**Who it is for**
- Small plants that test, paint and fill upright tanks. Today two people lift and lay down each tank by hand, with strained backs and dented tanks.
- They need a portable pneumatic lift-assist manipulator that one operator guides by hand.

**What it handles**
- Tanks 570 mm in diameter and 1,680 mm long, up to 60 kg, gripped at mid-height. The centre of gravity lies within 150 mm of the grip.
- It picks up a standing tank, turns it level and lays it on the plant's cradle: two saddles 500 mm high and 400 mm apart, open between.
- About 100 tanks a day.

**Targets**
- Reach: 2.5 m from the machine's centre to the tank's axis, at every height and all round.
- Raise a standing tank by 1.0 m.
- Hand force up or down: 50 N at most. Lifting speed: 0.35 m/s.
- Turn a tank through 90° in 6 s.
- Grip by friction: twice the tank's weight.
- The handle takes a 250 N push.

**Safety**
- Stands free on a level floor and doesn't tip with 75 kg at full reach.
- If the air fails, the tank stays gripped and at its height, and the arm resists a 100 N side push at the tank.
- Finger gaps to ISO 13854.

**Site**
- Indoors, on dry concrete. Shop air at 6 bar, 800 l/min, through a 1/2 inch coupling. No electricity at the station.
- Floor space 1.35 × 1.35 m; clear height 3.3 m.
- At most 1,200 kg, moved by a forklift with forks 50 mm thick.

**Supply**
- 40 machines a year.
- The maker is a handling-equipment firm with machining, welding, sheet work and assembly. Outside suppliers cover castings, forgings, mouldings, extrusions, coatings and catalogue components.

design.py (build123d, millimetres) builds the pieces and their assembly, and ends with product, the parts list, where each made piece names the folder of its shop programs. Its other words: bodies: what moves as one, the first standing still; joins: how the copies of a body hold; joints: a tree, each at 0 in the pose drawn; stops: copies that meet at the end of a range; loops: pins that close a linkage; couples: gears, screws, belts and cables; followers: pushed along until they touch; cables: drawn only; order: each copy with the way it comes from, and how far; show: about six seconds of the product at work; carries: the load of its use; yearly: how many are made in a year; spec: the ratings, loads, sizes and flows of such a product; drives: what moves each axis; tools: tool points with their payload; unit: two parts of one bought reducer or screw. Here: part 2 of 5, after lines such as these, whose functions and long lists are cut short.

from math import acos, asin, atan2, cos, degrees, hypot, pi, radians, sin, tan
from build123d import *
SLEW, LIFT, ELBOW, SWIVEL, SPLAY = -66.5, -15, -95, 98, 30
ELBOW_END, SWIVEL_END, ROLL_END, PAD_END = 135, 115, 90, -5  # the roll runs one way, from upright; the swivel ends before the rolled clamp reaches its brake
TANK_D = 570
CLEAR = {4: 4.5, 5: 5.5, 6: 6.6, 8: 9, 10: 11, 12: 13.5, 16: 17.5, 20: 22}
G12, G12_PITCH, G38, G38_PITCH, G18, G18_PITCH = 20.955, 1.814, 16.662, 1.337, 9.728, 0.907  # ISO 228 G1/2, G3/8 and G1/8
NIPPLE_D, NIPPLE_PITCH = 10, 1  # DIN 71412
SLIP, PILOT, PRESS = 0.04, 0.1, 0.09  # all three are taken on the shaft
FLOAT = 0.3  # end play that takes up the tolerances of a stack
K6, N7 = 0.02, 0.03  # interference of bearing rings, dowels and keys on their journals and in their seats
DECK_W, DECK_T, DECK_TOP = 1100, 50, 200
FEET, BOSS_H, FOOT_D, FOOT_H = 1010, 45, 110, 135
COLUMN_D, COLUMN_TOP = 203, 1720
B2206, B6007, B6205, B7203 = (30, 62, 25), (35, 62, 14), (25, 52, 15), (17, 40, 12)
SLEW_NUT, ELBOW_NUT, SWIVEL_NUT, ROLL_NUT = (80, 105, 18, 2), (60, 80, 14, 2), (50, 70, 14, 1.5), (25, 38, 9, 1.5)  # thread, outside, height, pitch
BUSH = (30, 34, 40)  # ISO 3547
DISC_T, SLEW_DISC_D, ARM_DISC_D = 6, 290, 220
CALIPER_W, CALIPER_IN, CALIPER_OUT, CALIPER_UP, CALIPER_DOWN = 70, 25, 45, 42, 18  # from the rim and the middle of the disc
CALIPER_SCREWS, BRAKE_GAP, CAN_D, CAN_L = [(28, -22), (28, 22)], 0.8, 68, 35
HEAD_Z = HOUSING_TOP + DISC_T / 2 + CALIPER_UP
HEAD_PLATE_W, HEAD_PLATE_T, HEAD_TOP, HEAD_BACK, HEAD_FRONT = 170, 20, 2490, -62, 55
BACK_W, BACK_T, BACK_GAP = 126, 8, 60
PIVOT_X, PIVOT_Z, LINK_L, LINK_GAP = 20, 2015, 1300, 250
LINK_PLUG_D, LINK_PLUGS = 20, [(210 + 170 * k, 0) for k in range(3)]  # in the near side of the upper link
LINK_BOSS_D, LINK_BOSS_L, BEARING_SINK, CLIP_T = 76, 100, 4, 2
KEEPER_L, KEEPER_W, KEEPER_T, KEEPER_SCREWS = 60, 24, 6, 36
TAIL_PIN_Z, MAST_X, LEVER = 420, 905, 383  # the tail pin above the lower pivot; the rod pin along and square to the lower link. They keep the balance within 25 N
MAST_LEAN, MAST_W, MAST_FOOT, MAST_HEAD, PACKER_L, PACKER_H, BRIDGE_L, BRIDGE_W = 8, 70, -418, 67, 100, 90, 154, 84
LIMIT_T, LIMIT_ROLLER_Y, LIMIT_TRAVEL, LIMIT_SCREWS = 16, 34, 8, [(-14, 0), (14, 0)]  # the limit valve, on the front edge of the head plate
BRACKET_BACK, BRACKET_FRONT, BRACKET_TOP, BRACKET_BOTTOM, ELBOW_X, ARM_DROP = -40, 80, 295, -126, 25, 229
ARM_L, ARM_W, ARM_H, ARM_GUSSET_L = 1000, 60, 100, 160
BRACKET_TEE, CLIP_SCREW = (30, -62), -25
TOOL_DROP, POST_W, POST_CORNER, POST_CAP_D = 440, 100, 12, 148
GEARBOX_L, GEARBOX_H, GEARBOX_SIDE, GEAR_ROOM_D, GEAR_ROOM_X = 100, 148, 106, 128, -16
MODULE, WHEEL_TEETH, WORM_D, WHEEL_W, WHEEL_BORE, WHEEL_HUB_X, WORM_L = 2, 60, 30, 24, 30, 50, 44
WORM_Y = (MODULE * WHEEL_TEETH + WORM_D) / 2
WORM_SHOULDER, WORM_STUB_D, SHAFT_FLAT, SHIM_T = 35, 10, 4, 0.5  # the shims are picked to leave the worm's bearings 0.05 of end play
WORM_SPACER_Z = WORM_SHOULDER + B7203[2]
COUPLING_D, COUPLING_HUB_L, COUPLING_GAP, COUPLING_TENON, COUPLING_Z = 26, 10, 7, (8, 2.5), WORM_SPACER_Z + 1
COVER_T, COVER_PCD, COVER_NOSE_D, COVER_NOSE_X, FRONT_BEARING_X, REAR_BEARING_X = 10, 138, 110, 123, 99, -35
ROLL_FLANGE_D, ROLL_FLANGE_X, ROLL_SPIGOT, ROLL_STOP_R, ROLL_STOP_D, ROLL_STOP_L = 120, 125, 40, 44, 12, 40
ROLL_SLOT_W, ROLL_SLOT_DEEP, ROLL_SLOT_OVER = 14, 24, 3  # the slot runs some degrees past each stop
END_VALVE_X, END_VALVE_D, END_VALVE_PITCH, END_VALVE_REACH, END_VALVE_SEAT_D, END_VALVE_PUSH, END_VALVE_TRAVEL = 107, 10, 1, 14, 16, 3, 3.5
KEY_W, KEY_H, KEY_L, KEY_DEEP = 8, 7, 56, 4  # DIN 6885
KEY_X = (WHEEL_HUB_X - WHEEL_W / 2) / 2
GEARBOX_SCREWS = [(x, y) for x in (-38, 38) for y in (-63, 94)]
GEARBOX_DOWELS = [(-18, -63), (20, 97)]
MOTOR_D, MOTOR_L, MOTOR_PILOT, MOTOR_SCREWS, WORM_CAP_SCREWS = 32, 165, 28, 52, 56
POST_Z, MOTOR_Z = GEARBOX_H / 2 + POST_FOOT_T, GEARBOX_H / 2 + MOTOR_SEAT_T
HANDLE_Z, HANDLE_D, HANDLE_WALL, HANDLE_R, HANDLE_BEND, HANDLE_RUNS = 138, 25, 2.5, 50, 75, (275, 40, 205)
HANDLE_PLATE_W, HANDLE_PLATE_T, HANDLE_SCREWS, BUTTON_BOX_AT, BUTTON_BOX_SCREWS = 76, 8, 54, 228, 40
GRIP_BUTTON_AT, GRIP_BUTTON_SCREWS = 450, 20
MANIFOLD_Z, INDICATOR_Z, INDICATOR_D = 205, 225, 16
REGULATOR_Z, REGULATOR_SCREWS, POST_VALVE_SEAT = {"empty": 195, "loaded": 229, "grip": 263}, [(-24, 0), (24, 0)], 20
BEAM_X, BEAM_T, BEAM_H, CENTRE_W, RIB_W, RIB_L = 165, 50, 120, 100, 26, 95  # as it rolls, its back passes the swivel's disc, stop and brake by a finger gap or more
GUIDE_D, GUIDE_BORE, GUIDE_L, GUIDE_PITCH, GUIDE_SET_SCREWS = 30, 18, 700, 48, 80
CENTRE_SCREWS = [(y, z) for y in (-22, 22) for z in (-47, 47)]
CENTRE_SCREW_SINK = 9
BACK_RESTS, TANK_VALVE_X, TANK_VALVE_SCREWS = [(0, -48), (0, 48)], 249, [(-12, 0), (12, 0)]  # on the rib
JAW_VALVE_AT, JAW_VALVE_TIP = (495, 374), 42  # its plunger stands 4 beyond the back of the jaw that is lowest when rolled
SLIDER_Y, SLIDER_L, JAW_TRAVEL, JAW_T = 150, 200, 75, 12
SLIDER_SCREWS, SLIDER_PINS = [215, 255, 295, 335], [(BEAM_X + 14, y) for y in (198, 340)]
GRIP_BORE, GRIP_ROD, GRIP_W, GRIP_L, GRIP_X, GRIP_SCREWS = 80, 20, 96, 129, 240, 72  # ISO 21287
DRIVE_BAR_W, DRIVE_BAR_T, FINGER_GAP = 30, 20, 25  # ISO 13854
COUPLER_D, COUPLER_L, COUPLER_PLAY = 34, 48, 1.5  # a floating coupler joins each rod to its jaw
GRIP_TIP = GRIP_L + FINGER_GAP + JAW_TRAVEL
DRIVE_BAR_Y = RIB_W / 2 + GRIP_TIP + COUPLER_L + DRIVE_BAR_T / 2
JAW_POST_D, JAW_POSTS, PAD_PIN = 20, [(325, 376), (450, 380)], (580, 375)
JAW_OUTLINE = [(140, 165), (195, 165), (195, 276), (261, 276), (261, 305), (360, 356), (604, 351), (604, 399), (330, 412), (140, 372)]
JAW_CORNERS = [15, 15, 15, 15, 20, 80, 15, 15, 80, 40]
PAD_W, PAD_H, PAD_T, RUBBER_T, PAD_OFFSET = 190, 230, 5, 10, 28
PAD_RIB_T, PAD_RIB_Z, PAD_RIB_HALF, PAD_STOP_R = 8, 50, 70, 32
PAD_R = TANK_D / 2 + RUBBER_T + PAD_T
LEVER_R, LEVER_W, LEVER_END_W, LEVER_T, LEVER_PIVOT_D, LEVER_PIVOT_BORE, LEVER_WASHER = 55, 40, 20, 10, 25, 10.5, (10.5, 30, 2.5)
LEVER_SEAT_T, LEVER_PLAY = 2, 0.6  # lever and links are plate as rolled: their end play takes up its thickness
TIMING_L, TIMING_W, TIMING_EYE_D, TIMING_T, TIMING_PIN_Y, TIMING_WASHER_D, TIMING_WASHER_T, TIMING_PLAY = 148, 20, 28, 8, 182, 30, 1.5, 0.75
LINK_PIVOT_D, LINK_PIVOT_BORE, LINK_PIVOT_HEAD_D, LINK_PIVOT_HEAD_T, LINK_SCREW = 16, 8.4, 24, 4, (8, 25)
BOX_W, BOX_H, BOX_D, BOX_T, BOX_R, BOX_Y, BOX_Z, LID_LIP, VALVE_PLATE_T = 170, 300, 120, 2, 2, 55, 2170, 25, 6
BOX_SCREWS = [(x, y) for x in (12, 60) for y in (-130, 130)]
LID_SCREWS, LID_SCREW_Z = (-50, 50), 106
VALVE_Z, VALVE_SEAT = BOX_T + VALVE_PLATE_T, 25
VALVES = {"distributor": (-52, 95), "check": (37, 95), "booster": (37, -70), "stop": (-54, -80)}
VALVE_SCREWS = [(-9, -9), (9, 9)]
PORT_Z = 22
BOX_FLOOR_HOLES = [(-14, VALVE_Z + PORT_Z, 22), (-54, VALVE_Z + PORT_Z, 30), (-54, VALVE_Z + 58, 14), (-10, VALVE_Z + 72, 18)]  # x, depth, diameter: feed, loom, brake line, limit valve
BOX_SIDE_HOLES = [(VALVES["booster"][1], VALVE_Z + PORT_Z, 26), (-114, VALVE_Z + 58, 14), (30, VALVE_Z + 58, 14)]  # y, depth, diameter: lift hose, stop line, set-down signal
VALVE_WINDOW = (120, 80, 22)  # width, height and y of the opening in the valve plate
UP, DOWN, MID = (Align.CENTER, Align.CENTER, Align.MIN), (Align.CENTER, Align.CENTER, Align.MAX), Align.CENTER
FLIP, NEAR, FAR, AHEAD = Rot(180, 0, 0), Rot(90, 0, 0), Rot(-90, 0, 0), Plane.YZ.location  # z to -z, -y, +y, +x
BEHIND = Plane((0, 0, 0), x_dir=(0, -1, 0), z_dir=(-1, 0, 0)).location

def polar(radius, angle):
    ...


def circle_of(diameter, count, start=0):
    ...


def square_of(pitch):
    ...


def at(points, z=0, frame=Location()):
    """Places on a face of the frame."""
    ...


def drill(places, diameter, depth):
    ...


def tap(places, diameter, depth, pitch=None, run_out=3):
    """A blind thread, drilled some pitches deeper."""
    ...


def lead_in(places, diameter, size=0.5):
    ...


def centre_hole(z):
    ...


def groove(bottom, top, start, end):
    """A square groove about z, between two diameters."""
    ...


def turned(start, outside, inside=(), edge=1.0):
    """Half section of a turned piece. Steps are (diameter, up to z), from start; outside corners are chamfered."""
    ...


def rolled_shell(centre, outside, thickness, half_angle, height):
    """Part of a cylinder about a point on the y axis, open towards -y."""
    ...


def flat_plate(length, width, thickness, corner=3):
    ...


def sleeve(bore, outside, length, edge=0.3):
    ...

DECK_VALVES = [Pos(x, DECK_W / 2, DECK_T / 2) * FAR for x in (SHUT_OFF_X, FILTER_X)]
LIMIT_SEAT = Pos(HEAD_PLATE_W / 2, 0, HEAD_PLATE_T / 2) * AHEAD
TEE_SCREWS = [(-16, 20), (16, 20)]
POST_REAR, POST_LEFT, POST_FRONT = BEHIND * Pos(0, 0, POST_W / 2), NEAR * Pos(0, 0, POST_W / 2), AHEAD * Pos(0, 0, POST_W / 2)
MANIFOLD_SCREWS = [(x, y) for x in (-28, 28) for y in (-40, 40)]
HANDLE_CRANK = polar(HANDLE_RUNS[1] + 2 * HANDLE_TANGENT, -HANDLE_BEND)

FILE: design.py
# ================================================================ roll unit
COVER_SCREWS = circle_of(COVER_PCD, 8, 22.5)
WHEEL_SEAT_END = -WHEEL_W / 2 - 6
ROLL_SHAFT_END = REAR_BEARING_X - ROLL_NUT[2] - 1
BEAM_BACK, BEAM_FRONT = BEAM_X - BEAM_T / 2, BEAM_X + BEAM_T / 2
END_VALVE_SEATS = [Rot(0, 0, angle) * Pos(side * (ROLL_STOP_D / 2 + END_VALVE_REACH), ROLL_STOP_R, END_VALVE_X) * Rot(0, side * 90, 0) for angle, side in ((0, 1), (ROLL_END, -1))]  # upright, rolled


def make_roll_housing():
    front, top, bottom = AHEAD * Pos(0, 0, GEARBOX_L / 2), Pos(0, WORM_Y, GEARBOX_H / 2), Pos(0, WORM_Y, -GEARBOX_H / 2) * FLIP
    with BuildPart() as housing:
        with Locations((0, -GEARBOX_H / 2, 0)):
            Box(GEARBOX_L, GEARBOX_SIDE + GEARBOX_H / 2, GEARBOX_H, align=(MID, Align.MIN, MID))
        drill([front], GEAR_ROOM_D, GEARBOX_L / 2 - GEAR_ROOM_X)
        drill([front], B6205[1], GEARBOX_L / 2 - REAR_BEARING_X + FLOAT)
        drill([front], 44, GEARBOX_L / 2 - ROLL_SHAFT_END + 1.5)
        drill([top], B7203[1], GEARBOX_H)
        lead_in([front], GEAR_ROOM_D)
        lead_in([top, bottom], B7203[1])
        tap(at(COVER_SCREWS, 0, front), 5, 13)
        tap(at(GEARBOX_SCREWS, GEARBOX_H / 2), 8, 18)
        drill(at(GEARBOX_DOWELS, GEARBOX_H / 2), 8 - K6, 14)
        tap(at(circle_of(WORM_CAP_SCREWS, 2), 0, bottom), 6, 13)
    return housing.part


def make_roll_cover():
    """z is the roll axis. The stop peg of the shaft runs in the slot, between the hardened noses of the two end valves."""
    face, seat_end = GEARBOX_L / 2, FRONT_BEARING_X + B6007[2]
    with BuildPart() as cover:
        revolve(turned(face - 8, [(GEAR_ROOM_D - PILOT, face), (GEARBOX_H, face + COVER_T), (COVER_NOSE_D, COVER_NOSE_X)], [(84, FRONT_BEARING_X - 5), (B6007[1] - N7, seat_end), (54, COVER_NOSE_X)]), Axis.Z)
        drill(at(COVER_SCREWS, face + COVER_T), CLEAR[5], COVER_T)
        with BuildSketch(Plane.XY.offset(COVER_NOSE_X)):
            with BuildLine() as track:
                CenterArc((0, 0), ROLL_STOP_R, 90 - ROLL_SLOT_OVER, ROLL_END + 2 * ROLL_SLOT_OVER)
            SlotArc(track.edge(), ROLL_SLOT_W)
        extrude(amount=-ROLL_SLOT_DEEP, mode=Mode.SUBTRACT)
        drill([seat * FLIP for seat in END_VALVE_SEATS], END_VALVE_SEAT_D, COVER_NOSE_D / 4)
        drill(END_VALVE_SEATS, END_VALVE_D, END_VALVE_REACH)
    return cover.part


def make_roll_shaft():
    with BuildPart() as shaft:
        revolve(turned(ROLL_SHAFT_END, [(B6205[0], WHEEL_SEAT_END), (WHEEL_BORE - SLIP / 2, WHEEL_HUB_X + 1), (B6007[0], FRONT_BEARING_X + B6007[2]),
                                        (43, ROLL_FLANGE_X), (ROLL_FLANGE_D, BEAM_BACK), (ROLL_SPIGOT - SLIP, BEAM_BACK + 5)], edge=0.7), Axis.Z)
        centre_hole(ROLL_SHAFT_END)
        groove(ROLL_NUT[0] - 2.3, ROLL_NUT[0], REAR_BEARING_X + 1, REAR_BEARING_X + 4)
        drill(at(CENTRE_SCREWS, BEAM_BACK), 8, BEAM_BACK - ROLL_FLANGE_X)
        drill([Pos(0, ROLL_STOP_R, BEAM_BACK)], ROLL_STOP_D - N7, BEAM_BACK - ROLL_FLANGE_X)
        with BuildSketch(Plane.XZ.offset(KEY_DEEP - WHEEL_BORE / 2)):
            with Locations((0, KEY_X)):
                SlotOverall(KEY_L, KEY_W - K6, rotation=90)
        extrude(amount=-KEY_H, mode=Mode.SUBTRACT)
    return shaft.part


def make_front_spacer():
    return sleeve(B6007[0] + 0.2, 43, FRONT_BEARING_X - WHEEL_HUB_X, 0.5)


def make_rear_spacer():
    length = -WHEEL_W / 2 - REAR_BEARING_X - B6205[2]
    with BuildPart() as spacer:
        revolve(turned(0, [(32, 1), (40, length)], [(B6205[0] + 0.2, 1.5), (WHEEL_BORE + 0.2, length)], 0.3), Axis.Z)
    return spacer.part


def make_worm_spacer():
    """It backs the outer ring of a worm bearing. The coupling turns inside the upper one."""
    return sleeve(34, B7203[1] - PILOT, GEARBOX_H / 2 - SHIM_T - WORM_SPACER_Z, 0.5)


def make_worm_cap():
    with BuildPart() as cap:
        add(flat_plate(WORM_CAP_SCREWS + 22, 54, KEEPER_T, 12))
        drill(at(circle_of(WORM_CAP_SCREWS, 2), KEEPER_T), CLEAR[6], KEEPER_T)
    return cap.part


# ================================================================ clamp
GUIDES = [(BEAM_X, side * GUIDE_PITCH / 2) for side in (-1, 1)]
SET_SCREWS = [(y * GUIDE_SET_SCREWS / 2, z) for y in (-1, 1) for _, z in GUIDES]
RIB_END, RIB_UNDER = AHEAD * Pos(0, 0, BEAM_FRONT + RIB_L), Pos(TANK_VALVE_X, 0, -BEAM_H / 2) * FLIP


def make_centre_block():
    with BuildPart() as block:
        with BuildSketch():
            with Locations((BEAM_X, 0)):
                Rectangle(BEAM_T, CENTRE_W)
            with Locations((BEAM_FRONT + RIB_L / 2, 0)):
                Rectangle(RIB_L, RIB_W)
        extrude(amount=BEAM_H / 2, both=True)
        drill(at(GUIDES, CENTRE_W / 2, FAR), GUIDE_D + SLIP, CENTRE_W)
        lead_in(at(GUIDES, CENTRE_W / 2, FAR), GUIDE_D + SLIP)
        drill(at(square_of(GRIP_SCREWS), RIB_W / 2, FAR * Pos(GRIP_X, 0)), 8, RIB_W)
        drill(at(CENTRE_SCREWS, BEAM_FRONT, AHEAD), CLEAR[8], BEAM_T)
        drill(at(CENTRE_SCREWS, BEAM_FRONT, AHEAD), 15, CENTRE_SCREW_SINK)
        drill(at(SET_SCREWS, BEAM_FRONT, AHEAD), 8, BEAM_T / 2)
        drill([Pos(BEAM_BACK, 0, 0) * BEHIND], ROLL_SPIGOT, 6)
        lead_in([Pos(BEAM_BACK, 0, 0) * BEHIND], ROLL_SPIGOT)
        drill([Pos(BEAM_X, 0, BEAM_H / 2)], 10, (BEAM_H - GUIDE_PITCH) / 2)
        tap(at(BACK_RESTS, 0, RIB_END), 6, 12)
        tap(at(TANK_VALVE_SCREWS, 0, RIB_UNDER), 4, 11)
    return block.part


def make_guide_rod():
    with BuildPart() as rod:
        revolve(turned(-GUIDE_L / 2, [(GUIDE_D, GUIDE_L / 2)]), Axis.Z)
        drill([Pos(0, 0, GUIDE_L / 2)], GUIDE_BORE, GUIDE_L)
    return rod.part


def make_slider():
    inner, outer = at(GUIDES, -SLIDER_Y, NEAR), at(GUIDES, SLIDER_Y + SLIDER_L, FAR)
    with BuildPart() as slider:
        with Locations((BEAM_X, SLIDER_Y + SLIDER_L / 2, 0)):
            Box(BEAM_T, SLIDER_L, BEAM_H)
        drill(outer, BUSH[1], SLIDER_L)
        lead_in(inner + outer, BUSH[1])
        tap(at([(BEAM_X, y) for y in SLIDER_SCREWS], BEAM_H / 2), 8, 15, run_out=2)
        tap(at([(BEAM_X, -y) for y in SLIDER_SCREWS], BEAM_H / 2, FLIP), 8, 15, run_out=2)
        drill(at(SLIDER_PINS, BEAM_H / 2) + at([(x, -y) for x, y in SLIDER_PINS], BEAM_H / 2, FLIP), 8, 13)
    return slider.part


JAW_SCREWS = [(BEAM_X, y) for y in SLIDER_SCREWS] + [(GRIP_X, DRIVE_BAR_Y), *JAW_POSTS, PAD_PIN]
PAD_STOP = (PAD_PIN[0] - PAD_STOP_R, PAD_PIN[1])
JAW_VALVE_SEAT = Pos(*JAW_VALVE_AT, JAW_T) * Rot(0, 0, 90)


def make_jaw_plate():
    with BuildPart() as plate:
        with BuildSketch() as outline:
            Polygon(*JAW_OUTLINE, align=None)
            for corner, radius in zip(JAW_OUTLINE, JAW_CORNERS):
                fillet(outline.vertices().sort_by_distance(corner)[0], radius)
        extrude(amount=JAW_T)
        drill(at(JAW_SCREWS, JAW_T), CLEAR[8], JAW_T)
        drill(at([PAD_STOP, *SLIDER_PINS], JAW_T), 8, JAW_T)
        drill([Pos(BEAM_X, TIMING_PIN_Y, JAW_T)], LINK_SCREW[0], JAW_T)
        drill(at(TANK_VALVE_SCREWS, 0, JAW_VALVE_SEAT), 4, JAW_T)
    return plate.part


JAW_POST_ENDS = [Pos(0, 0, BEAM_H / 2), Pos(0, 0, -BEAM_H / 2) * FLIP]


def make_jaw_post():
    with BuildPart() as post:
        revolve(turned(-BEAM_H / 2, [(JAW_POST_D, BEAM_H / 2)], edge=0.5), Axis.Z)
        tap(JAW_POST_ENDS, 8, 16)
    return post.part


def make_pad_pin():
    """The jaw's last post, in steel: the pad turns on it."""
    return make_jaw_post()


def make_drive_bar():
    with BuildPart() as bar:
        Box(DRIVE_BAR_W, DRIVE_BAR_T, BEAM_H)
        tap(JAW_POST_ENDS, 8, 16)
        drill([Pos(0, DRIVE_BAR_T / 2, 0) * FAR], CLEAR[12], DRIVE_BAR_T)
    return bar.part


PAD_HALF = degrees(PAD_W / 2 / PAD_R)


def make_pad_plate():
    """Rolled to the tank. The origin is the pad's pin."""
    return rolled_shell(-PAD_OFFSET - PAD_R, PAD_R, PAD_T, PAD_HALF, PAD_H)


def make_pad_rubber():
    return rolled_shell(-PAD_OFFSET - PAD_R, PAD_R - PAD_T, RUBBER_T, PAD_HALF, PAD_H)


def make_pad_rib():
    play = 2 * degrees(asin(0.5 / PAD_STOP_R))
    with BuildPart() as rib:
        with BuildSketch() as outline:
            Polygon((-PAD_RIB_HALF, -60), (PAD_RIB_HALF, -60), (PAD_RIB_HALF, -24), (14, 24), (-42, 34), (-PAD_RIB_HALF, -24), align=None)
            fillet(outline.vertices().filter_by(lambda v: v.Y > 0), 15)
            with Locations((0, -PAD_OFFSET - PAD_R)):
                Circle(PAD_R, mode=Mode.SUBTRACT)
            with BuildLine() as track:
                CenterArc((0, 0), PAD_STOP_R, 180 - SPLAY + play, SPLAY - PAD_END - 2 * play)
            SlotArc(track.edge(), 10, mode=Mode.SUBTRACT)
        extrude(amount=PAD_RIB_T)
        drill([Pos(0, 0, PAD_RIB_T)], 23, PAD_RIB_T)
    return rib.part


def make_timing_lever():
    slope = degrees(acos((LEVER_W - LEVER_END_W) / 2 / LEVER_R))
    (hub_x, hub_y), (end_x, end_y) = polar(LEVER_W / 2, slope), polar(LEVER_END_W / 2, slope)
    with BuildPart() as lever:
        with BuildSketch():
            Circle(LEVER_W / 2)
            with PolarLocations(0, 2):
                Polygon((hub_x, -hub_y), (LEVER_R + end_x, -end_y), (LEVER_R + end_x, end_y), (hub_x, hub_y), align=None)
            with PolarLocations(LEVER_R, 2):
                Circle(LEVER_END_W / 2)
        extrude(amount=LEVER_T)
        drill([Pos(0, 0, LEVER_T)], LEVER_PIVOT_D, LEVER_T)
        drill(at(circle_of(2 * LEVER_R, 2), LEVER_T), LINK_SCREW[0], LEVER_T)
    return lever.part


LEVER_PIVOT_H = LEVER_SEAT_T + LEVER_T + LEVER_PLAY


def make_lever_pivot():
    with BuildPart() as pivot:
        revolve(turned(0, [(LEVER_W, LEVER_SEAT_T), (LEVER_PIVOT_D - 2 * SLIP, LEVER_PIVOT_H)], edge=0.3), Axis.Z)
        drill([Pos(0, 0, LEVER_PIVOT_H)], LEVER_PIVOT_BORE, LEVER_PIVOT_H)
    return pivot.part


def make_timing_link():
    eyes = [(0, 0), (TIMING_L, 0)]
    with BuildPart() as bar:
        with BuildSketch() as outline:
            with Locations((TIMING_L / 2, 0)):
                Rectangle(TIMING_L, TIMING_W)
            with Locations(*eyes):
                Circle(TIMING_EYE_D / 2)
            fillet(outline.vertices().filter_by(lambda v: abs(v.Y) > 1), TIMING_W)
        extrude(amount=TIMING_T)
        drill(at(eyes, TIMING_T), LINK_PIVOT_D, TIMING_T)
    return bar.part


LINK_JOURNAL_L = TIMING_WASHER_T + TIMING_T + TIMING_PLAY
LINK_PIVOT_H = LINK_JOURNAL_L + LINK_PIVOT_HEAD_T


def make_link_pivot():
    """A headed sleeve, clamped on its foot by its screw. It bears a cylinder's whole force when one jaw stops before the other"""
    with BuildPart() as pivot:
        revolve(turned(0, [(LINK_PIVOT_D - 2 * SLIP, LINK_JOURNAL_L), (LINK_PIVOT_HEAD_D, LINK_PIVOT_H)], edge=0.3), Axis.Z)
        drill([Pos(0, 0, LINK_PIVOT_H)], LINK_PIVOT_BORE, LINK_PIVOT_H)
    return pivot.part


# ================================================================ valve box
def channel(width, depth, plane):
    """Section of a folded channel whose back lies on the sketch's x axis."""
    with BuildSketch(plane) as section:
        with Locations((0, depth)):
            RectangleRounded(width, 2 * depth, BOX_R + BOX_T)
            RectangleRounded(width - 2 * BOX_T, 2 * depth - 2 * BOX_T, BOX_R, mode=Mode.SUBTRACT)
        Rectangle(width, depth, align=(MID, Align.MIN), mode=Mode.INTERSECT)
    return section.sketch


BOX_FLOOR, BOX_ROOF, BOX_SIDE = NEAR * Pos(0, 0, BOX_H / 2), NEAR * Pos(0, 0, -BOX_H / 2) * Rot(0, 180, 0), AHEAD * Pos(0, 0, BOX_W / 2)
BOX_FOLD = BOX_R + BOX_T
CLINCH_HOLE = 5.4
LID_FIXINGS = [wall * Pos(x, LID_SCREW_Z) for wall in (BOX_FLOOR, BOX_ROOF) for x in LID_SCREWS]


def make_valve_box():
    with BuildPart() as box:
        extrude(channel(BOX_W, BOX_D, Plane.XZ), amount=BOX_H / 2 - BOX_FOLD, both=True)
        extrude(channel(BOX_H, BOX_D, Plane.YZ), amount=BOX_W / 2 - BOX_FOLD, both=True)
        drill(at(BOX_SCREWS, BOX_T), CLEAR[6], BOX_T)
        drill(LID_FIXINGS, CLINCH_HOLE, BOX_T)
        for x, z, diameter in BOX_FLOOR_HOLES:
            drill([BOX_FLOOR * Pos(x, z)], diameter, BOX_T)
        for y, z, diameter in BOX_SIDE_HOLES:
            drill([BOX_SIDE * Pos(y, z)], diameter, BOX_T)
    return box.part


LID_H, LID_Z = BOX_H + 2 * BOX_T, BOX_D + BOX_FOLD


def make_valve_box_lid():
    with BuildPart() as lid:
        extrude(channel(LID_H, LID_LIP + BOX_FOLD, Plane.YZ), amount=BOX_W / 2, both=True)
        drill(at([(x, LID_Z - LID_SCREW_Z) for x in LID_SCREWS], LID_H / 2, NEAR), CLEAR[4], LID_H)
    return lid.part


VALVE_FIXINGS = [(x + u, y + v) for x, y in VALVES.values() for u, v in VALVE_SCREWS]


def make_valve_plate():
    with BuildPart() as plate:
        add(flat_plate(BOX_W - 2 * BOX_FOLD - 2, BOX_H - 2 * BOX_FOLD - 2, VALVE_PLATE_T))
        with Locations((0, VALVE_WINDOW[2])):
            add(flat_plate(*VALVE_WINDOW[:2], VALVE_PLATE_T, 10), mode=Mode.SUBTRACT)
        drill(at(BOX_SCREWS, VALVE_PLATE_T), CLEAR[6], VALVE_PLATE_T)
        drill(at(VALVE_FIXINGS, VALVE_PLATE_T), 5, VALVE_PLATE_T)
    return plate.part


# ================================================================ bought parts
HEADS = {4: (7, 3), 5: (8.5, 4), 6: (10, 5), 8: (13, 6), 10: (16, 8), 12: (18, 10), 16: (24, 14)}  # ISO 4762: head, key
BUTTONS = {4: (7.6, 2.2, 2.5), 5: (9.5, 2.75, 3), 6: (10.5, 3.3, 4), 8: (14, 4.4, 5)}  # ISO 7380: head, height, key
HEXAGONS = {8: (13, 5.3), 10: (16, 6.4), 20: (30, 12.5), 24: (36, 15)}  # ISO 4017: across flats, height


def shank(diameter, length):
    revolve(turned(-length, [(diameter, 0.7)], edge=0.6), Axis.Z)


def hexagon(flats, bottom, height, mode=Mode.ADD):
    with BuildSketch(Plane.XY.offset(bottom)) as outline:
        RegularPolygon(flats / 2, 6, major_radius=False)
    extrude(outline.sketch, amount=height, mode=mode)


def cap_screw(diameter, length):
    head, key = HEADS[diameter]
    with BuildPart() as screw:
        Cylinder(head / 2, diameter, align=UP)
        chamfer(screw.edges().sort_by(Axis.Z)[-1], diameter / 11)
        shank(diameter, length)
        hexagon(key, 0.45 * diameter, diameter, Mode.SUBTRACT)
    return screw.part


def button_screw(diameter, length):
    head, height, key = BUTTONS[diameter]
    with BuildPart() as screw:
        with BuildSketch(Plane.XZ):
            with BuildLine():
                Polyline((0.2 * head, height), (0, height), (0, 0), (head / 2, 0), (head / 2, 0.15 * height))
                RadiusArc((head / 2, 0.15 * height), (0.2 * head, height), -0.55 * head)
            make_face()
        revolve(axis=Axis.Z)
        shank(diameter, length)
        hexagon(key, 0.4 * height, height, Mode.SUBTRACT)
    return screw.part


def hex_bolt(diameter, length):
    flats, height = HEXAGONS[diameter]
    with BuildPart() as bolt:
        hexagon(flats, 0, height)
        revolve(turned(0, [(1.16 * flats, height)], edge=0.08 * flats), Axis.Z, mode=Mode.INTERSECT)
        shank(diameter, length)
    return bolt.part


def hex_nut(diameter, height):
    flats = HEXAGONS[diameter][0]
    with BuildPart() as nut:
        hexagon(flats, 0, height)
        revolve(turned(0, [(1.16 * flats, height)], edge=0.08 * flats), Axis.Z, mode=Mode.INTERSECT)
        drill([Pos(0, 0, height)], diameter, height)
    return nut.part


def set_screw(diameter, length):
    with BuildPart() as screw:
        revolve(turned(-length, [(diameter, 0)], edge=0.6), Axis.Z)
        hexagon(diameter / 2, 0, -diameter / 2, Mode.SUBTRACT)
    return screw.part


def dowel(diameter, length):
    with BuildPart() as pin:
        revolve(turned(0, [(diameter, length)], edge=diameter / 10), Axis.Z)
    return pin.part


def spring_pin(diameter, length):
    with BuildPart() as pin:
        add(sleeve(0.63 * diameter, diameter, length, 0.5))
        Box(diameter, diameter / 8, length, align=(Align.MIN, MID, Align.MIN), mode=Mode.SUBTRACT)
    return pin.part


def clinch_nut():
    with BuildPart() as nut:
        revolve(turned(-0.9, [(CLINCH_HOLE, 0), (7.9, 2)], [(4, 2)], 5), Axis.Z)
    return nut.part

def lock_nut(size):
    """Slotted shaft nut, with three locking screws on its thread."""
    thread, outside, height, _ = size
    with BuildPart() as nut:
        revolve(turned(0, [(outside - 0.45 * (outside - thread), height / 5), (outside, height)], [(thread, height)], 0.4), Axis.Z)
        with PolarLocations(outside / 2, 4):
            Box(outside / 15, outside / 10, height, align=UP, mode=Mode.SUBTRACT)
    return nut.part


def inner_ring(size):
    bore, outside, width = size
    with BuildPart() as ring:
        add(sleeve(bore, bore + 0.32 * (outside - bore), width, 0.6))
        groove(bore + 0.24 * (outside - bore), outside, 0.35 * width, 0.65 * width)
    return ring.part


def outer_ring(size):
    """With its seals and rolling elements."""
    bore, outside, width = size
    track, inside, rim = (bore + share * (outside - bore) + 0.06 for share in (0.24, 0.32, 0.75))
    with BuildPart() as ring:
        revolve(turned(0, [(outside, width)], [(rim, 0.3), (inside, 0.35 * width + 0.03), (track, 0.65 * width - 0.03), (inside, width - 0.3), (rim, width)], 0.6), Axis.Z)
    return ring.part


TAPER = 13.5


def raceway(size, z):
    return size[0] / 2 + 0.325 * (size[1] - size[0]) + z * tan(radians(TAPER))


def bearing_cup(size):
    outside, width = size[1] / 2, size[3]
    with BuildPart() as cup:
        with BuildSketch(Plane.XZ):
            Polygon((raceway(size, 0), 0), (outside - 1, 0), (outside, 1), (outside, width), (raceway(size, width), width), align=None)
        revolve(axis=Axis.Z)
    return cup.part


def bearing_cone(size):
    # Rollers and cage are drawn as one ring with the cone
    bore, width, cup, rib = size[0] / 2, size[2], size[3], 0.1 * (size[1] - size[0])
    small, large = raceway(size, 2.5) - 0.03, raceway(size, cup - 2.5) - 0.03
    with BuildPart() as cone:
        with BuildSketch(Plane.XZ):
            Polygon((bore + 1, 0), (small - 1.7 * rib, 0), (small - 1.7 * rib, 2.5), (small, 2.5), (large, cup - 2.5), (large - rib, cup - 2.5), (large - rib, width), (bore + 1.5, width), (bore, width - 1.5), (bore, 1), align=None)
        revolve(axis=Axis.Z)
    return cone.part


def lip_seal(size):
    """The lip looks along z."""
    shaft, bore, width = size[0] / 2, size[1] / 2, size[2]
    with BuildPart() as seal:
        with BuildSketch(Plane.XZ):
            Polygon((shaft + 1, 0), (bore, 0), (bore, width - 0.6), (bore - 0.6, width), (bore - 1.5, width), (bore - 1.5, 1.5), (shaft + 2.2, 1.5),
                    (shaft + 1.8, 0.85 * width), (shaft + 0.6, 0.85 * width), (shaft - 0.2, 0.65 * width), align=None)
        revolve(axis=Axis.Z)
    return seal.part


def o_ring(bore, cord):
    with BuildPart() as ring:
        Torus((bore + cord) / 2, cord / 2)
    return ring.part


def circlip():
    with BuildPart() as clip:
        with BuildSketch():
            Circle(65 / 2)
            with Locations((1.2, 0)):
                Circle(55 / 2, mode=Mode.SUBTRACT)
            with Locations((30, 0)):
                Rectangle(20, 14, mode=Mode.SUBTRACT)
        extrude(amount=CLIP_T)
    return clip.part


def flanged_bush():
    with BuildPart() as bush:
        revolve(turned(-PAD_RIB_T, [(23, 0), (30, 1.5)], [(JAW_POST_D + PILOT, 1.5)], 0.3), Axis.Z)
    return bush.part


def grommet(hole, wall=BOX_T):
    with BuildPart() as ring:
        revolve(turned(-wall - 2, [(hole + 2.4, -wall), (hole, 0), (hole + 5, 2)], [(hole - 7, 2)], 0.6), Axis.Z)
    return ring.part


def grease_nipple():
    with BuildPart() as nipple:
        revolve(turned(-5.5, [(NIPPLE_D, 1), (5, 8), (6.5, 12)], edge=0.8), Axis.Z)
        hexagon(11, 0, 4)
    return nipple.part


def back_rest():
    with BuildPart() as rest:
        revolve(turned(0, [(20, 8)], edge=1), Axis.Z)
        shank(6, 10)
    return rest.part


def rod_plug():
    # Its ribs are drawn as one cylinder
    with BuildPart() as plug:
        revolve(turned(-12, [(GUIDE_BORE + 0.8, 0), (GUIDE_D - 4, 2)], edge=0.5), Axis.Z)
        drill([Pos(0, 0, -12) * FLIP], GUIDE_BORE - 4, 11)
    return plug.part


def link_plug():
    # Its ribs are drawn as one cylinder
    with BuildPart() as plug:
        revolve(turned(-8, [(LINK_PLUG_D + 0.6, 0), (LINK_PLUG_D + 5, 2)], edge=0.5), Axis.Z)
        drill([Pos(0, 0, -8) * FLIP], LINK_PLUG_D - 4, 7)
    return plug.part


def levelling_foot():
    """Pad and spindle are one, with no ball joint, so the base stands on the whole pad"""
    with BuildPart() as foot:
        with BuildSketch(Plane.XZ):
            Polygon((0, 0), (FOOT_D / 2, 0), (FOOT_D / 2, 10), (26, 20), (20, 36), (12, 36), (12, FOOT_H - 2), (10, FOOT_H), (0, FOOT_H), align=None)
        revolve(axis=Axis.Z)
        hexagon(HEXAGONS[24][0], 36, 20)
    return foot.part


def ports(*spots):
    """Push-in fittings, each (place, hose diameter)."""
    for place, hose in spots:
        with Locations(place):
            Cylinder(hose / 2 + 2, PORT_L, align=UP)


PORT_L = 4
LEFT, RIGHT = Rot(0, -90, 0), Rot(0, 90, 0)
CAN = Pos(CALIPER_OUT, 0, CAN_D / 2 - CALIPER_DOWN) * RIGHT
CALIPER_PORT = CAN * Pos(0, 0, CAN_L)
LINING_X, LINING = 1 - CALIPER_IN / 2, (CALIPER_IN - 3, 56)


def caliper():
    """The origin lies on the rim of the disc. Its holes take M10 from above or pass M8 from below.
    A 1 kN spring in the can presses the plunger through a 4:1 lever; 4 bar on the can's 63 piston lifts it off, as drawn."""
    # It floats 1.5 each way on its guide sleeves, so that both linings find the disc; body and sleeves are one solid
    with BuildPart() as body:
        with Locations((-CALIPER_IN, 0, -CALIPER_DOWN)):
            Box(CALIPER_IN + CALIPER_OUT, CALIPER_W, CALIPER_UP + CALIPER_DOWN, align=(Align.MIN, MID, Align.MIN))
        fillet(body.edges().filter_by(Axis.Z), 8)
        with Locations((4, 0, -DISC_T / 2 - 3)):
            Box(CALIPER_W, CALIPER_W, DISC_T + 11, align=(Align.MAX, MID, Align.MIN), mode=Mode.SUBTRACT)
        with Locations((LINING_X, 0, -DISC_T / 2 - 3)):
            Box(*LINING, 2.8, align=UP)
        with Locations(CAN):
            Cylinder(CAN_D / 2, CAN_L, align=UP)
        fillet(body.faces().sort_by(Axis.X)[-1].edges(), 6)
        drill([Pos(LINING_X, 0, 31 + BRAKE_GAP)], 18.1, 25)
        drill(at(CALIPER_SCREWS, CALIPER_DOWN, FLIP), CLEAR[8], CALIPER_UP + CALIPER_DOWN)
        drill(at(CALIPER_SCREWS, CALIPER_DOWN, FLIP), 15, 9)
        drill(at(CALIPER_SCREWS, CALIPER_UP), 10, 22)
        ports((CALIPER_PORT, 6))
    return body.part


def brake_piston():
    """The plunger and its lining."""
    with BuildPart() as piston:
        with Locations((LINING_X, 0, DISC_T / 2 + BRAKE_GAP)):
            Box(*LINING, 6, align=UP)
            Cylinder(9, 28, align=UP)
    return piston.part


def union_rotor():
    with BuildPart() as rotor:
        revolve(turned(-45, [(20, -32), (30, -22), (20, -2), (G12, 14)], [(12, 14)], 0.5), Axis.Z)
        hexagon(27, -10, 10)
        drill([Pos(0, 0, 14)], 12, 60)
    return rotor.part


UNION_END = -90


def union_body():
    # Only the supply hose keeps it from turning; it is listed with the base
    with BuildPart() as body:
        revolve(turned(UNION_END, [(26, -70), (44, -11)], [(12, -45.1), (20.1, -32.05), (30.1, -21.95), (20.1, -11)], 0.5), Axis.Z)
    return body.part


FEED_PORT = Pos(-16, 0, 26) * LEFT


def feed_elbow():
    with BuildPart() as elbow:
        revolve(turned(-14, [(G12, 0), (24, 36)], edge=0.5), Axis.Z)
        hexagon(27, 0, 12)
        with Locations(FEED_PORT * Pos(0, 0, PORT_L)):
            Cylinder(8, 20, align=DOWN)
        drill([Pos(0, 0, -14) * FLIP], 12, 44)
        drill([FEED_PORT * Pos(0, 0, PORT_L)], 8, 20)
    return elbow.part


BLOCKING_PORT, BLOCKING_PILOT = Pos(0, 28, 24) * FAR, {"in": Pos(0, 10, 56) * FAR, "through": Pos(0, 10, 46) * FAR}
BURST_L = 36


def blocking_valve():
    """Its two small fittings are both on the pilot chamber, which the cylinder's air doesn't reach."""
    with BuildPart() as valve:
        revolve(turned(-10, [(G38, 0), (30, 40), (22, 62)], edge=0.5), Axis.Z)
        hexagon(24, 0, 8)
        with Locations(BLOCKING_PORT):
            Cylinder(11, 28, align=DOWN)
        ports(*((place, 4) for place in BLOCKING_PILOT.values()))
        drill([Pos(0, 0, -10) * FLIP], 10, 39)
        drill([BLOCKING_PORT], 10, 28)
        drill([BLOCKING_PORT], G38, 12)
    return valve.part


def burst_valve():
    """A flow fuse: it snaps shut, either way, at a flow above that of full lift speed."""
    with BuildPart() as valve:
        revolve(turned(-10, [(G38, 0), (22, BURST_L + PORT_L)], [(10, BURST_L + PORT_L)], 0.5), Axis.Z)
        hexagon(22, 0, 10)
        drill([Pos(0, 0, 10)], 10, 10)
    return valve.part


def relief_valve():
    with BuildPart() as valve:
        revolve(turned(-10, [(G38, 0), (19, 32), (14, 40)], edge=0.5), Axis.Z)
        hexagon(21, 0, 8)
        drill([Pos(0, 0, -10) * FLIP], 10, 18)
        drill([Pos(0, 10, 18) * FAR], 7, 20)
    return valve.part


def silencer():
    with BuildPart() as body:
        revolve(turned(-10, [(G38, 0), (18, 12)], edge=0.5), Axis.Z)
        hexagon(21, 0, 6)
        drill([Pos(0, 0, -10) * FLIP], 10, 22)
    return body.part


def valve_block(width, length, height):
    with BuildPart() as block:
        add(flat_plate(width, length, height))
        drill(at(VALVE_SCREWS, height), CLEAR[5], height)
        drill(at(VALVE_SCREWS, height), 9.5, height - VALVE_SEAT)
    return block.part


SHUT_OFF_PORTS = {"in": Pos(38, 0, PORT_Z) * RIGHT, "out": Pos(-38, 0, PORT_Z) * LEFT}
FILTER_PORTS = {"in": Pos(22, 0, PORT_Z) * RIGHT, "out": Pos(-22, 0, PORT_Z) * LEFT}
DISTRIBUTOR_PORTS = {"in": Pos(38, -20, PORT_Z) * NEAR, "main": Pos(22, 10, PORT_Z) * RIGHT, "stop": Pos(-12, 12, 44), "trip": Pos(12, -12, 44)}
CHECK_PORTS = {"in": Pos(-22, 10, PORT_Z) * LEFT, "out": Pos(12, -12, 44)}
SET_DOWN_PORTS = {"in": Pos(0, 8, 30) * FAR, "out": Pos(0, 8, 16) * FAR}
LIMIT_PORTS = {"in": Pos(22, -6, LIMIT_T / 2) * RIGHT, "out": Pos(22, 6, LIMIT_T / 2) * RIGHT}
BOOSTER_PORTS = {"pilot": Pos(0, 45, PORT_Z) * FAR, "in": Pos(10, -18, 44), "out": Pos(25, 0, PORT_Z) * RIGHT}
STOP_PORTS = {"in": Pos(-10, 25, 58) * FAR, "signal": Pos(20, 12, 50) * RIGHT, "loom": Pos(0, -25, PORT_Z) * NEAR, "brake": Pos(0, -25, 58) * NEAR, "block": Pos(20, -16, 58) * RIGHT,
              "pilot": Pos(10, 25, PORT_Z) * FAR, "trip": Pos(10, 25, 58) * FAR}


def shut_off_valve():
    with BuildPart() as unit:
        add(valve_block(76, 44, 44))
        with Locations((-25, 0, 44)):
            Cylinder(11, 8, align=UP)
            Box(8, 40, 24, align=UP)
        drill([Pos(-21, 12, 60) * RIGHT], 7, 8)
        ports(*((place, 20) for place in SHUT_OFF_PORTS.values()))
    return unit.part


def air_filter():
    with BuildPart() as unit:
        add(valve_block(44, 44, 44))
        with Locations(Pos(0, 22, PORT_Z) * FAR):
            Cylinder(18, 75, align=UP)
            Cylinder(5, 90, align=UP)
        ports(*((place, 20) for place in FILTER_PORTS.values()))
    return unit.part


def distributor():
    with BuildPart() as unit:
        add(valve_block(44, 44, 44))
        with Locations((34, -12, PORT_Z)):
            Box(24, 16, 16)
        ports(*zip(DISTRIBUTOR_PORTS.values(), (10, 10, 8, 4)))
    return unit.part


def check_valve():
    with BuildPart() as unit:
        add(valve_block(44, 44, 44))
        ports(*((place, 10) for place in CHECK_PORTS.values()))
    return unit.part


def set_down_valve():
    """The cylinder's air reaches only its diaphragm, through the thread. The two fittings carry the signal."""
    with BuildPart() as valve:
        revolve(turned(-7, [(G18, 0), (15, 6), (18, 38)], edge=0.5), Axis.Z)
        hexagon(17, 0, 6)
        drill([Pos(0, 0, -7) * FLIP], 4, 12)
        ports(*((place, 4) for place in SET_DOWN_PORTS.values()))
    return valve.part


LIMIT_STEM = Pos(0, 0, LIMIT_T / 2) * FAR


def limit_valve():
    with BuildPart() as valve:
        with Locations((0, 2, 0)):
            add(flat_plate(44, 32, LIMIT_T, 2))
        drill([LIMIT_STEM * Pos(0, 0, 18)], 8.1, 18)
        drill([LIMIT_STEM * Pos(0, 0, LIMIT_TRAVEL + 4)], 11.1, LIMIT_TRAVEL + 4)
        drill(at(LIMIT_SCREWS, LIMIT_T), CLEAR[4], LIMIT_T)
        ports(*((place, 4) for place in LIMIT_PORTS.values()))
    return valve.part


def limit_plunger():
    """At the bottom of the lift the lower link has pressed it in by 6. The first 2 shut the valve."""
    with BuildPart() as plunger:
        revolve(turned(LIMIT_TRAVEL, [(11, LIMIT_TRAVEL + 4), (8, LIMIT_ROLLER_Y)], edge=0.3), Axis.Z)
        with Locations((0, 0, LIMIT_ROLLER_Y)):
            Cylinder(5, 9, rotation=(0, 90, 0))
    return plunger.part


def booster():
    with BuildPart() as unit:
        add(valve_block(50, 60, 44))
        with Locations(Pos(0, 30, PORT_Z) * FAR):
            Cone(21, 14, 15, align=UP)
        ports(*zip(BOOSTER_PORTS.values(), (4, 10, 16)))
    return unit.part


def stop_valve():
    with BuildPart() as unit:
        add(valve_block(40, 50, 68))
        ports(*zip(STOP_PORTS.values(), (8, 4, 20, 6, 4, 4, 4)))
    return unit.part


REGULATOR_PORTS = {"in": Pos(-32, 0, 15) * LEFT, "out": Pos(-32, 0, 29) * LEFT}


def regulator():
    """The knob is at one end, and the gauge looks at the operator."""
    with BuildPart() as unit:
        add(flat_plate(64, 30, 36))
        drill(at(REGULATOR_SCREWS, 36), CLEAR[5], 36)
        drill(at(REGULATOR_SCREWS, 36), 9.5, 36 - POST_VALVE_SEAT)
        with Locations(Pos(32, 0, 20) * RIGHT):
            Cylinder(7, 8, align=UP)
            with Locations((0, 0, 8)):
                Cylinder(12, 16, align=UP)
        with Locations((0, 0, 36)):
            Cylinder(14, 12, align=UP)
        drill([Pos(0, 0, 48)], 24, 1)
        ports(*((place, 6) for place in REGULATOR_PORTS.values()))
    return unit.part


MANIFOLD_PORTS = {"loom": Pos(-27, -10, 45), "buttons": Pos(40, -40, 30) * RIGHT, "indicator": Pos(0, 55, 26) * FAR, "forward": Pos(-30, 55, 14) * FAR, "reverse": Pos(-30, 55, 32) * FAR,
                  **{name: Pos(-27 + 18 * k, -55, 37) * NEAR for k, name in enumerate(("upright", "tank", "jaw", "rolled"))}, **{k: Pos(-27 + 18 * k, -55, 24) * NEAR for k in range(4)},
                  **{(name, port): Pos(40, min(z - MANIFOLD_Z, 49), depth) * RIGHT for name, z in REGULATOR_Z.items() for port, depth in (("in", 12), ("out", 28))}}


def manifold():
    with BuildPart() as unit:
        add(flat_plate(80, 110, 45, 4))
        with Locations(*at([(x, 0) for x in (-7, 5.5, 18)], 45)):
            Box(10, 90, 8, align=UP)
        drill(at(MANIFOLD_SCREWS, 45), CLEAR[5], 45)
        drill(at(MANIFOLD_SCREWS, 45), 9.5, 45 - POST_VALVE_SEAT)
        ports(*((place, {"loom": 20, "buttons": 10, "indicator": 4}.get(name, 6)) for name, place in MANIFOLD_PORTS.items()))
    return unit.part


TEE_PORTS = {"in": Pos(-24, 0, 14) * LEFT, "out": Pos(0, 14, 14) * FAR, "brake": Pos(24, 0, 14) * RIGHT}
TEE_FIXINGS = [(x, -y) for x, y in TEE_SCREWS]


def hose_tee():
    with BuildPart() as block:
        with Locations((0, -7, 0)):
            add(flat_plate(48, 42, 28))
        drill(at(TEE_FIXINGS, 28), CLEAR[4], 28)
        drill(at(TEE_FIXINGS, 28), 8, 8)
        ports(*zip(TEE_PORTS.values(), (20, 20, 6)))
    return block.part


CLIP_Z = 12.5


def hose_clip():
    with BuildPart() as clip:
        with BuildSketch(Plane.YZ):
            with Locations((0, CLIP_Z)):
                Circle(CLIP_Z - 0.2)
            with Locations((-17, 1.5)):
                Rectangle(34, 3)
            with Locations((0, CLIP_Z)):
                Circle(10.5, mode=Mode.SUBTRACT)
        extrude(amount=8, both=True)
        drill([Pos(0, CLIP_SCREW, 3)], CLEAR[4], 3)
    return clip.part


def indicator():
    with BuildPart() as lamp:
        revolve(turned(-24, [(8, -16), (INDICATOR_D, 0), (24, 4), (18, 8)]), Axis.Z)
    return lamp.part


BUTTON_PORT, BUTTON_LINK, STOP_BUTTON = Pos(-42, 22, 12) * LEFT, Pos(42, 14, -19) * RIGHT, Pos(0, 22, 26)
GRIP_BUTTON_PORT = Pos(-18, 20, -8) * LEFT
BUTTON_FIXINGS, GRIP_BUTTON_FIXINGS = ([Pos(side * pitch / 2, HANDLE_D / 2, 0) * NEAR for side in (-1, 1)] for pitch in (BUTTON_BOX_SCREWS, GRIP_BUTTON_SCREWS))


def shrouded_button(place):
    with Locations(place):
        Cylinder(13, 7, align=UP)
    drill([place * Pos(0, 0, 7)], 21, 4)


def button_box():
    """It sits on the handlebar: one grip button in its shroud, the roll rocker and the brake switch."""
    with BuildPart() as box:
        with Locations((0, 21, 0)):
            Box(84, 34, 52)
        fillet(box.edges(), 4)
        Cylinder(HANDLE_D / 2, 90, rotation=(0, 90, 0), mode=Mode.SUBTRACT)
        shrouded_button(Pos(-24, 38, 0) * FAR)
        with Locations(*at([(16, -11), (16, 11)], 38, FAR)):
            Box(22, 12, 4, align=UP)
        drill([place * Pos(0, 0, 1) for place in BUTTON_FIXINGS], 5, 14)
        drill([STOP_BUTTON], 12, 12)
        ports((BUTTON_PORT, 10), (BUTTON_LINK, 6))
    return box.part


def grip_button():
    with BuildPart() as box:
        with Locations((0, 18, 0)):
            Box(36, 24, 32)
        fillet(box.edges(), 2)
        Cylinder(HANDLE_D / 2, 40, rotation=(0, 90, 0), mode=Mode.SUBTRACT)
        shrouded_button(Pos(0, 30, 0) * FAR)
        drill([place * Pos(0, 0, 1) for place in GRIP_BUTTON_FIXINGS], 5, 14)
        ports((GRIP_BUTTON_PORT, 6))
    return box.part


def stop_button():
    with BuildPart() as button:
        revolve(turned(-10, [(12, 0), (18, 10), (30, 18)], edge=1.5), Axis.Z)
    return button.part


def hand_grip():
    with BuildPart() as grip:
        revolve(turned(-115, [(33, 4)], [(HANDLE_D - 0.8, 0), (6, 4)], 1.5), Axis.Z)
    return grip.part


def supply_plug():
    with BuildPart() as plug:
        revolve(turned(0, [(26, 40), (16, 48), (12, 54), (15, 66)], [(9, 66)], 0.5), Axis.Z)
    return plug.part


MOTOR_PORTS = [Pos(x, 0, MOTOR_L) for x in (-8, 8)]
COUPLING_TOP = COUPLING_Z + 2 * COUPLING_HUB_L + COUPLING_GAP
MOTOR_SHAFT_L = MOTOR_Z - COUPLING_TOP + COUPLING_HUB_L


def shaft_flat(start, end):
    with Locations((SHAFT_FLAT, 0, (start + end) / 2)):
        Box(WORM_STUB_D, WORM_STUB_D, end - start, align=(Align.MIN, MID, MID), mode=Mode.SUBTRACT)


def air_motor():
    with BuildPart() as motor:
        with BuildSketch():
            Circle(MOTOR_D / 2)
            SlotCenterToCenter(MOTOR_SCREWS, 16)
        extrude(amount=8)
        revolve(turned(-5, [(MOTOR_PILOT - SLIP, 1), (MOTOR_D - 0.5, 70), (MOTOR_D - 3, 74), (MOTOR_D - 0.5, MOTOR_L)]), Axis.Z)
        drill(at(circle_of(MOTOR_SCREWS, 2), 8), CLEAR[5], 8)
        drill([Pos(0, 0, 140)], WORM_STUB_D + PILOT, 150)
        drill([Pos(0, 0, 140)], 25.1, 60)
        ports(*((place, 6) for place in MOTOR_PORTS))
    return motor.part


def air_motor_rotor():
    with BuildPart() as rotor:
        revolve(turned(-MOTOR_SHAFT_L, [(WORM_STUB_D - SLIP / 2, 80.05), (25, 139.95)], edge=0.5), Axis.Z)
        shaft_flat(-MOTOR_SHAFT_L, -8)
    return rotor.part


COUPLING_SCREW = Pos(SHAFT_FLAT + 8, 0, COUPLING_HUB_L / 2) * RIGHT


def coupling_hub():
    """Its set screw bears on the flat of the shaft."""
    with BuildPart() as hub:
        revolve(turned(0, [(COUPLING_D, COUPLING_HUB_L + COUPLING_TENON[1])], edge=0.3), Axis.Z)
        with Locations(*at([(0, side * (COUPLING_TENON[0] + COUPLING_D) / 2) for side in (-1, 1)], COUPLING_HUB_L)):
            Box(COUPLING_D, COUPLING_D, COUPLING_GAP, align=UP, mode=Mode.SUBTRACT)
        with BuildSketch():
            Circle(WORM_STUB_D / 2)
            with Locations((SHAFT_FLAT + SLIP, 0)):
                Rectangle(WORM_STUB_D, WORM_STUB_D, align=(Align.MIN, MID), mode=Mode.SUBTRACT)
        extrude(amount=COUPLING_HUB_L + COUPLING_GAP, mode=Mode.SUBTRACT)
        drill([Pos(COUPLING_D / 2, 0, COUPLING_HUB_L / 2) * RIGHT], 4, COUPLING_D / 2)
    return hub.part


def coupling_disc():
    """It slides on the tenons of the hubs, which cross: the shafts may be 0.5 and 2 degrees out of line."""
    with BuildPart() as disc:
        revolve(turned(0, [(COUPLING_D, COUPLING_GAP - FLOAT)], edge=0.3), Axis.Z)
        with Locations(WORLD, Pos(0, 0, COUPLING_GAP - FLOAT) * Rot(0, 0, 90) * FLIP):
            Box(2 * COUPLING_D, COUPLING_TENON[0] + SLIP, COUPLING_TENON[1] + PILOT, align=UP, mode=Mode.SUBTRACT)
    return disc.part


def worm():
    journal, end = B7203[0] + K6 / 2, COUPLING_Z + COUPLING_HUB_L
    with BuildPart() as shaft:
        revolve(turned(-WORM_SPACER_Z, [(journal, -WORM_SHOULDER), (23, -WORM_L / 2), (WORM_D - 0.2, WORM_L / 2), (23, WORM_SHOULDER), (journal, COUPLING_Z), (WORM_STUB_D - SLIP / 2, end)], edge=0.5), Axis.Z)
        shaft_flat(COUPLING_Z, end)
    return shaft.part


END_VALVE_PORT, END_VALVE_COLLAR = Pos(0, 0, 30), (-6, -3)


def end_valve():
    """A stop screw with a valve inside. Its shoulder seats in the cover, and the peg lands on its hardened nose."""
    with BuildPart() as valve:
        revolve(turned(-END_VALVE_REACH, [(8, 3 - END_VALVE_REACH), (END_VALVE_D, 0), (14, 22)], edge=0.4), Axis.Z)
        hexagon(13, 22, 8)
        drill([Pos(0, 0, END_VALVE_COLLAR[0])], 3.06, END_VALVE_REACH)
        drill([Pos(0, 0, END_VALVE_COLLAR[1] + END_VALVE_TRAVEL)], 5.06, END_VALVE_COLLAR[1] - END_VALVE_COLLAR[0] + END_VALVE_TRAVEL)
        ports((END_VALVE_PORT, 6))
    return valve.part


def end_valve_plunger():
    """It shuts the valve with 0.8 of its push to go, 1 degree before the stop."""
    with BuildPart() as plunger:
        revolve(turned(-END_VALVE_REACH - END_VALVE_PUSH, [(3, END_VALVE_COLLAR[0]), (5, END_VALVE_COLLAR[1])], edge=0.3), Axis.Z)
    return plunger.part


def worm_wheel():
    with BuildPart() as wheel:
        revolve(turned(-WHEEL_W / 2, [(MODULE * WHEEL_TEETH, WHEEL_W / 2), (50, WHEEL_HUB_X)], [(WHEEL_BORE, WHEEL_HUB_X)], 0.5), Axis.Z)
        for side in (-1, 1):
            groove(50, 96, side * 6, side * WHEEL_W)
        with Locations((0, WHEEL_BORE / 2, KEY_X)):
            Box(KEY_W, 6.6, 2 * KEY_L, mode=Mode.SUBTRACT)
    return wheel.part


def parallel_key():
    with BuildPart() as key:
        with BuildSketch():
            SlotOverall(KEY_L, KEY_W, rotation=90)
        extrude(amount=KEY_H)
    return key.part


GRIP_CLOSE, GRIP_OPEN = (Pos(0, GRIP_W / 2, z) * FAR for z in (GRIP_L - 14, 14))
GRIP_CHECK_PORTS = {"in": Pos(0, 0, 26), "pilot": Pos(0, 6, 12) * FAR}
GRIP_TEE_PORTS = {"in": GRIP_OPEN * Pos(0, 0, 20), "pilot": GRIP_OPEN * Pos(0, -4, 12) * NEAR}
GRIP_PISTON = (85, 107)


def grip_cylinder():
    with BuildPart() as barrel:
        with BuildSketch():
            RectangleRounded(GRIP_W, GRIP_W, 8)
            with GridLocations(GRIP_W, 30, 2, 2):
                Rectangle(6, 6, mode=Mode.SUBTRACT)
        extrude(amount=GRIP_L)
        drill([Pos(0, 0, GRIP_PISTON[1])], GRIP_BORE, GRIP_PISTON[1] - GRIP_PISTON[0] + JAW_TRAVEL)
        drill([Pos(0, 0, GRIP_L)], GRIP_ROD + PILOT, GRIP_L - GRIP_PISTON[0])
        drill(at(square_of(GRIP_SCREWS), GRIP_L), CLEAR[8], GRIP_L)
        drill(at(square_of(GRIP_SCREWS), GRIP_L), 14, 1)
        drill([GRIP_CLOSE], G18, 9)
        with Locations(GRIP_OPEN):
            Cylinder(6, 20, align=UP)
        ports(*zip(GRIP_TEE_PORTS.values(), (6, 4)))
    return barrel.part


def grip_rod():
    with BuildPart() as rod:
        revolve(turned(GRIP_PISTON[0], [(GRIP_BORE - PILOT, GRIP_PISTON[1]), (GRIP_ROD, GRIP_TIP)], edge=0.5), Axis.Z)
        drill([Pos(0, 0, GRIP_TIP)], 12, 20)
        with Locations(*(Rot(0, 0, turn) * Pos(17 / 2, 0, GRIP_TIP) for turn in (0, 180))):
            Box(GRIP_ROD, GRIP_ROD, 8, align=(Align.MIN, MID, Align.MAX), mode=Mode.SUBTRACT)
    return rod.part


COUPLER_NECK, COUPLER_HEAD, COUPLER_THREAD = (16, 10), (25, 16, 26), 18  # diameter and heights from the tip of the rod


def coupler_stud():
    """Its head floats in the case, 1.5 each way and 5 degrees, so the rod takes no side load when the jaw racks."""
    # The ball seat of the head is drawn flat
    with BuildPart() as stud:
        revolve(turned(-16, [(12, 0), (COUPLER_NECK[0], COUPLER_HEAD[1]), (COUPLER_HEAD[0], COUPLER_HEAD[2])], edge=0.6), Axis.Z)
        hexagon(19, 0, COUPLER_NECK[1] - 3)
    return stud.part


def coupler_case():
    bore = [(COUPLER_NECK[0] + 2 * COUPLER_PLAY, COUPLER_HEAD[1]), (COUPLER_HEAD[0] + 2 * COUPLER_PLAY, COUPLER_HEAD[2] + SLIP)]
    with BuildPart() as case:
        revolve(turned(COUPLER_NECK[1], [(COUPLER_D, COUPLER_L - COUPLER_THREAD)], [*bore, (0, COUPLER_L - COUPLER_THREAD)], 0.5), Axis.Z)
        hexagon(24, COUPLER_L - COUPLER_THREAD, COUPLER_THREAD)
        drill([Pos(0, 0, COUPLER_L)], 12, COUPLER_THREAD)
    return case.part


def grip_check_valve():
    """It traps the air in the cylinder until the opening line lifts it."""
    with BuildPart() as valve:
        revolve(turned(-7, [(G18, 0), (16, 26)], edge=0.5), Axis.Z)
        hexagon(15, 0, 5)
        ports(*zip(GRIP_CHECK_PORTS.values(), (6, 4)))
    return valve.part


TANK_VALVE_H, TANK_VALVE_PORT, JAW_VALVE_PORT = 16, Pos(0, 0, 16), Pos(0, 8, 9) * FAR
TANK_VALVE_TIP = PAD_PIN[0] - TANK_D / 2 + 4 - TANK_VALVE_X


def plunger_valve(tip, port):
    # What it senses pushes the plunger in by 4; body and plunger are one solid
    with BuildPart() as valve:
        with Locations((6, 0, 0)):
            add(flat_plate(52, 16, TANK_VALVE_H, 2))
        with Locations(Pos(tip, 0, TANK_VALVE_H / 2) * RIGHT):
            Cylinder(5, 20, align=DOWN)
        drill(at(TANK_VALVE_SCREWS, TANK_VALVE_H), CLEAR[4], TANK_VALVE_H)
        ports((port, 6))
    return valve.part


# ================================================================ where the links stand
WORLD = Location()
SLEW_BASE = Pos(0, 0, COLUMN_TOP)
HEAD = Rot(0, 0, SLEW)
SPINDLE = HEAD * SLEW_BASE
PIVOT = HEAD * Pos(PIVOT_X, 0, PIVOT_Z)
LOWER = PIVOT * Rot(0, -LIFT, 0)
UPPER = PIVOT * Pos(0, 0, LINK_GAP) * Rot(0, -LIFT, 0)
MAST = LOWER * Pos(MAST_X, 0, LEVER) * Rot(0, -MAST_LEAN, 0)
BRACKET = LOWER * Pos(LINK_L, 0, 0) * Rot(0, LIFT, 0)
ARM = BRACKET * Pos(ELBOW_X, 0, -ARM_DROP) * Rot(0, 0, ELBOW)
ELBOW_AXIS = BRACKET * Pos(ELBOW_X, 0, -ARM_DROP)
ARM_END = ARM * Pos(ARM_L, 0, 0)
SWIVEL_AXIS = ARM_END * Rot(0, 0, SWIVEL)
TOOL = SWIVEL_AXIS * Pos(0, 0, -TOOL_DROP)
ROLL = TOOL * AHEAD
WORM = TOOL * Pos(0, WORM_Y, 0)
MOTOR = WORM * Pos(0, 0, MOTOR_Z)
COUPLING_HUBS = [WORM * Pos(0, 0, COUPLING_Z), WORM * Pos(0, 0, COUPLING_TOP) * Rot(0, 0, 90) * FLIP]
END_VALVES = [ROLL * seat for seat in END_VALVE_SEATS]
LIMIT = SPINDLE * Pos(0, 0, HEAD_Z) * LIMIT_SEAT
HANDLE = TOOL * Pos(0, -POST_W / 2 - HANDLE_PLATE_T, HANDLE_Z) * BEHIND
BOX = HEAD * Pos(HEAD_BACK - BACK_T, BOX_Y, BOX_Z) * BEHIND
VALVE_AT = {name: BOX * Pos(x, y, VALVE_Z) for name, (x, y) in VALVES.items()}
SHUT_OFF, FILTER = (Pos(0, 0, DECK_TOP - DECK_T) * place for place in DECK_VALVES)
MANIFOLD = TOOL * POST_REAR * Pos(0, MANIFOLD_Z)
REGULATORS = {name: TOOL * POST_LEFT * Pos(0, z) for name, z in REGULATOR_Z.items()}
BUTTON_BOX, GRIP_BUTTON = HANDLE * Pos(BUTTON_BOX_AT, 0, 0), HANDLE * Pos(GRIP_BUTTON_AT, HANDLE_CRANK[1], 0)


def rod_pin(lift):
    """From the tail pin, with the links at that angle."""
    return (Rot(0, -lift, 0) * Pos(MAST_X, 0, LEVER)).position - Vector(0, 0, TAIL_PIN_Z)


def stroke(lift):
    return rod_pin(lift).length - ROD_PIN.length


def lift_at(length):
    """The angle of the links with the pins that far apart."""
    radius = hypot(MAST_X, LEVER)
    return degrees(asin((radius ** 2 + TAIL_PIN_Z ** 2 - length ** 2) / (2 * radius * TAIL_PIN_Z)) - atan2(LEVER, MAST_X))
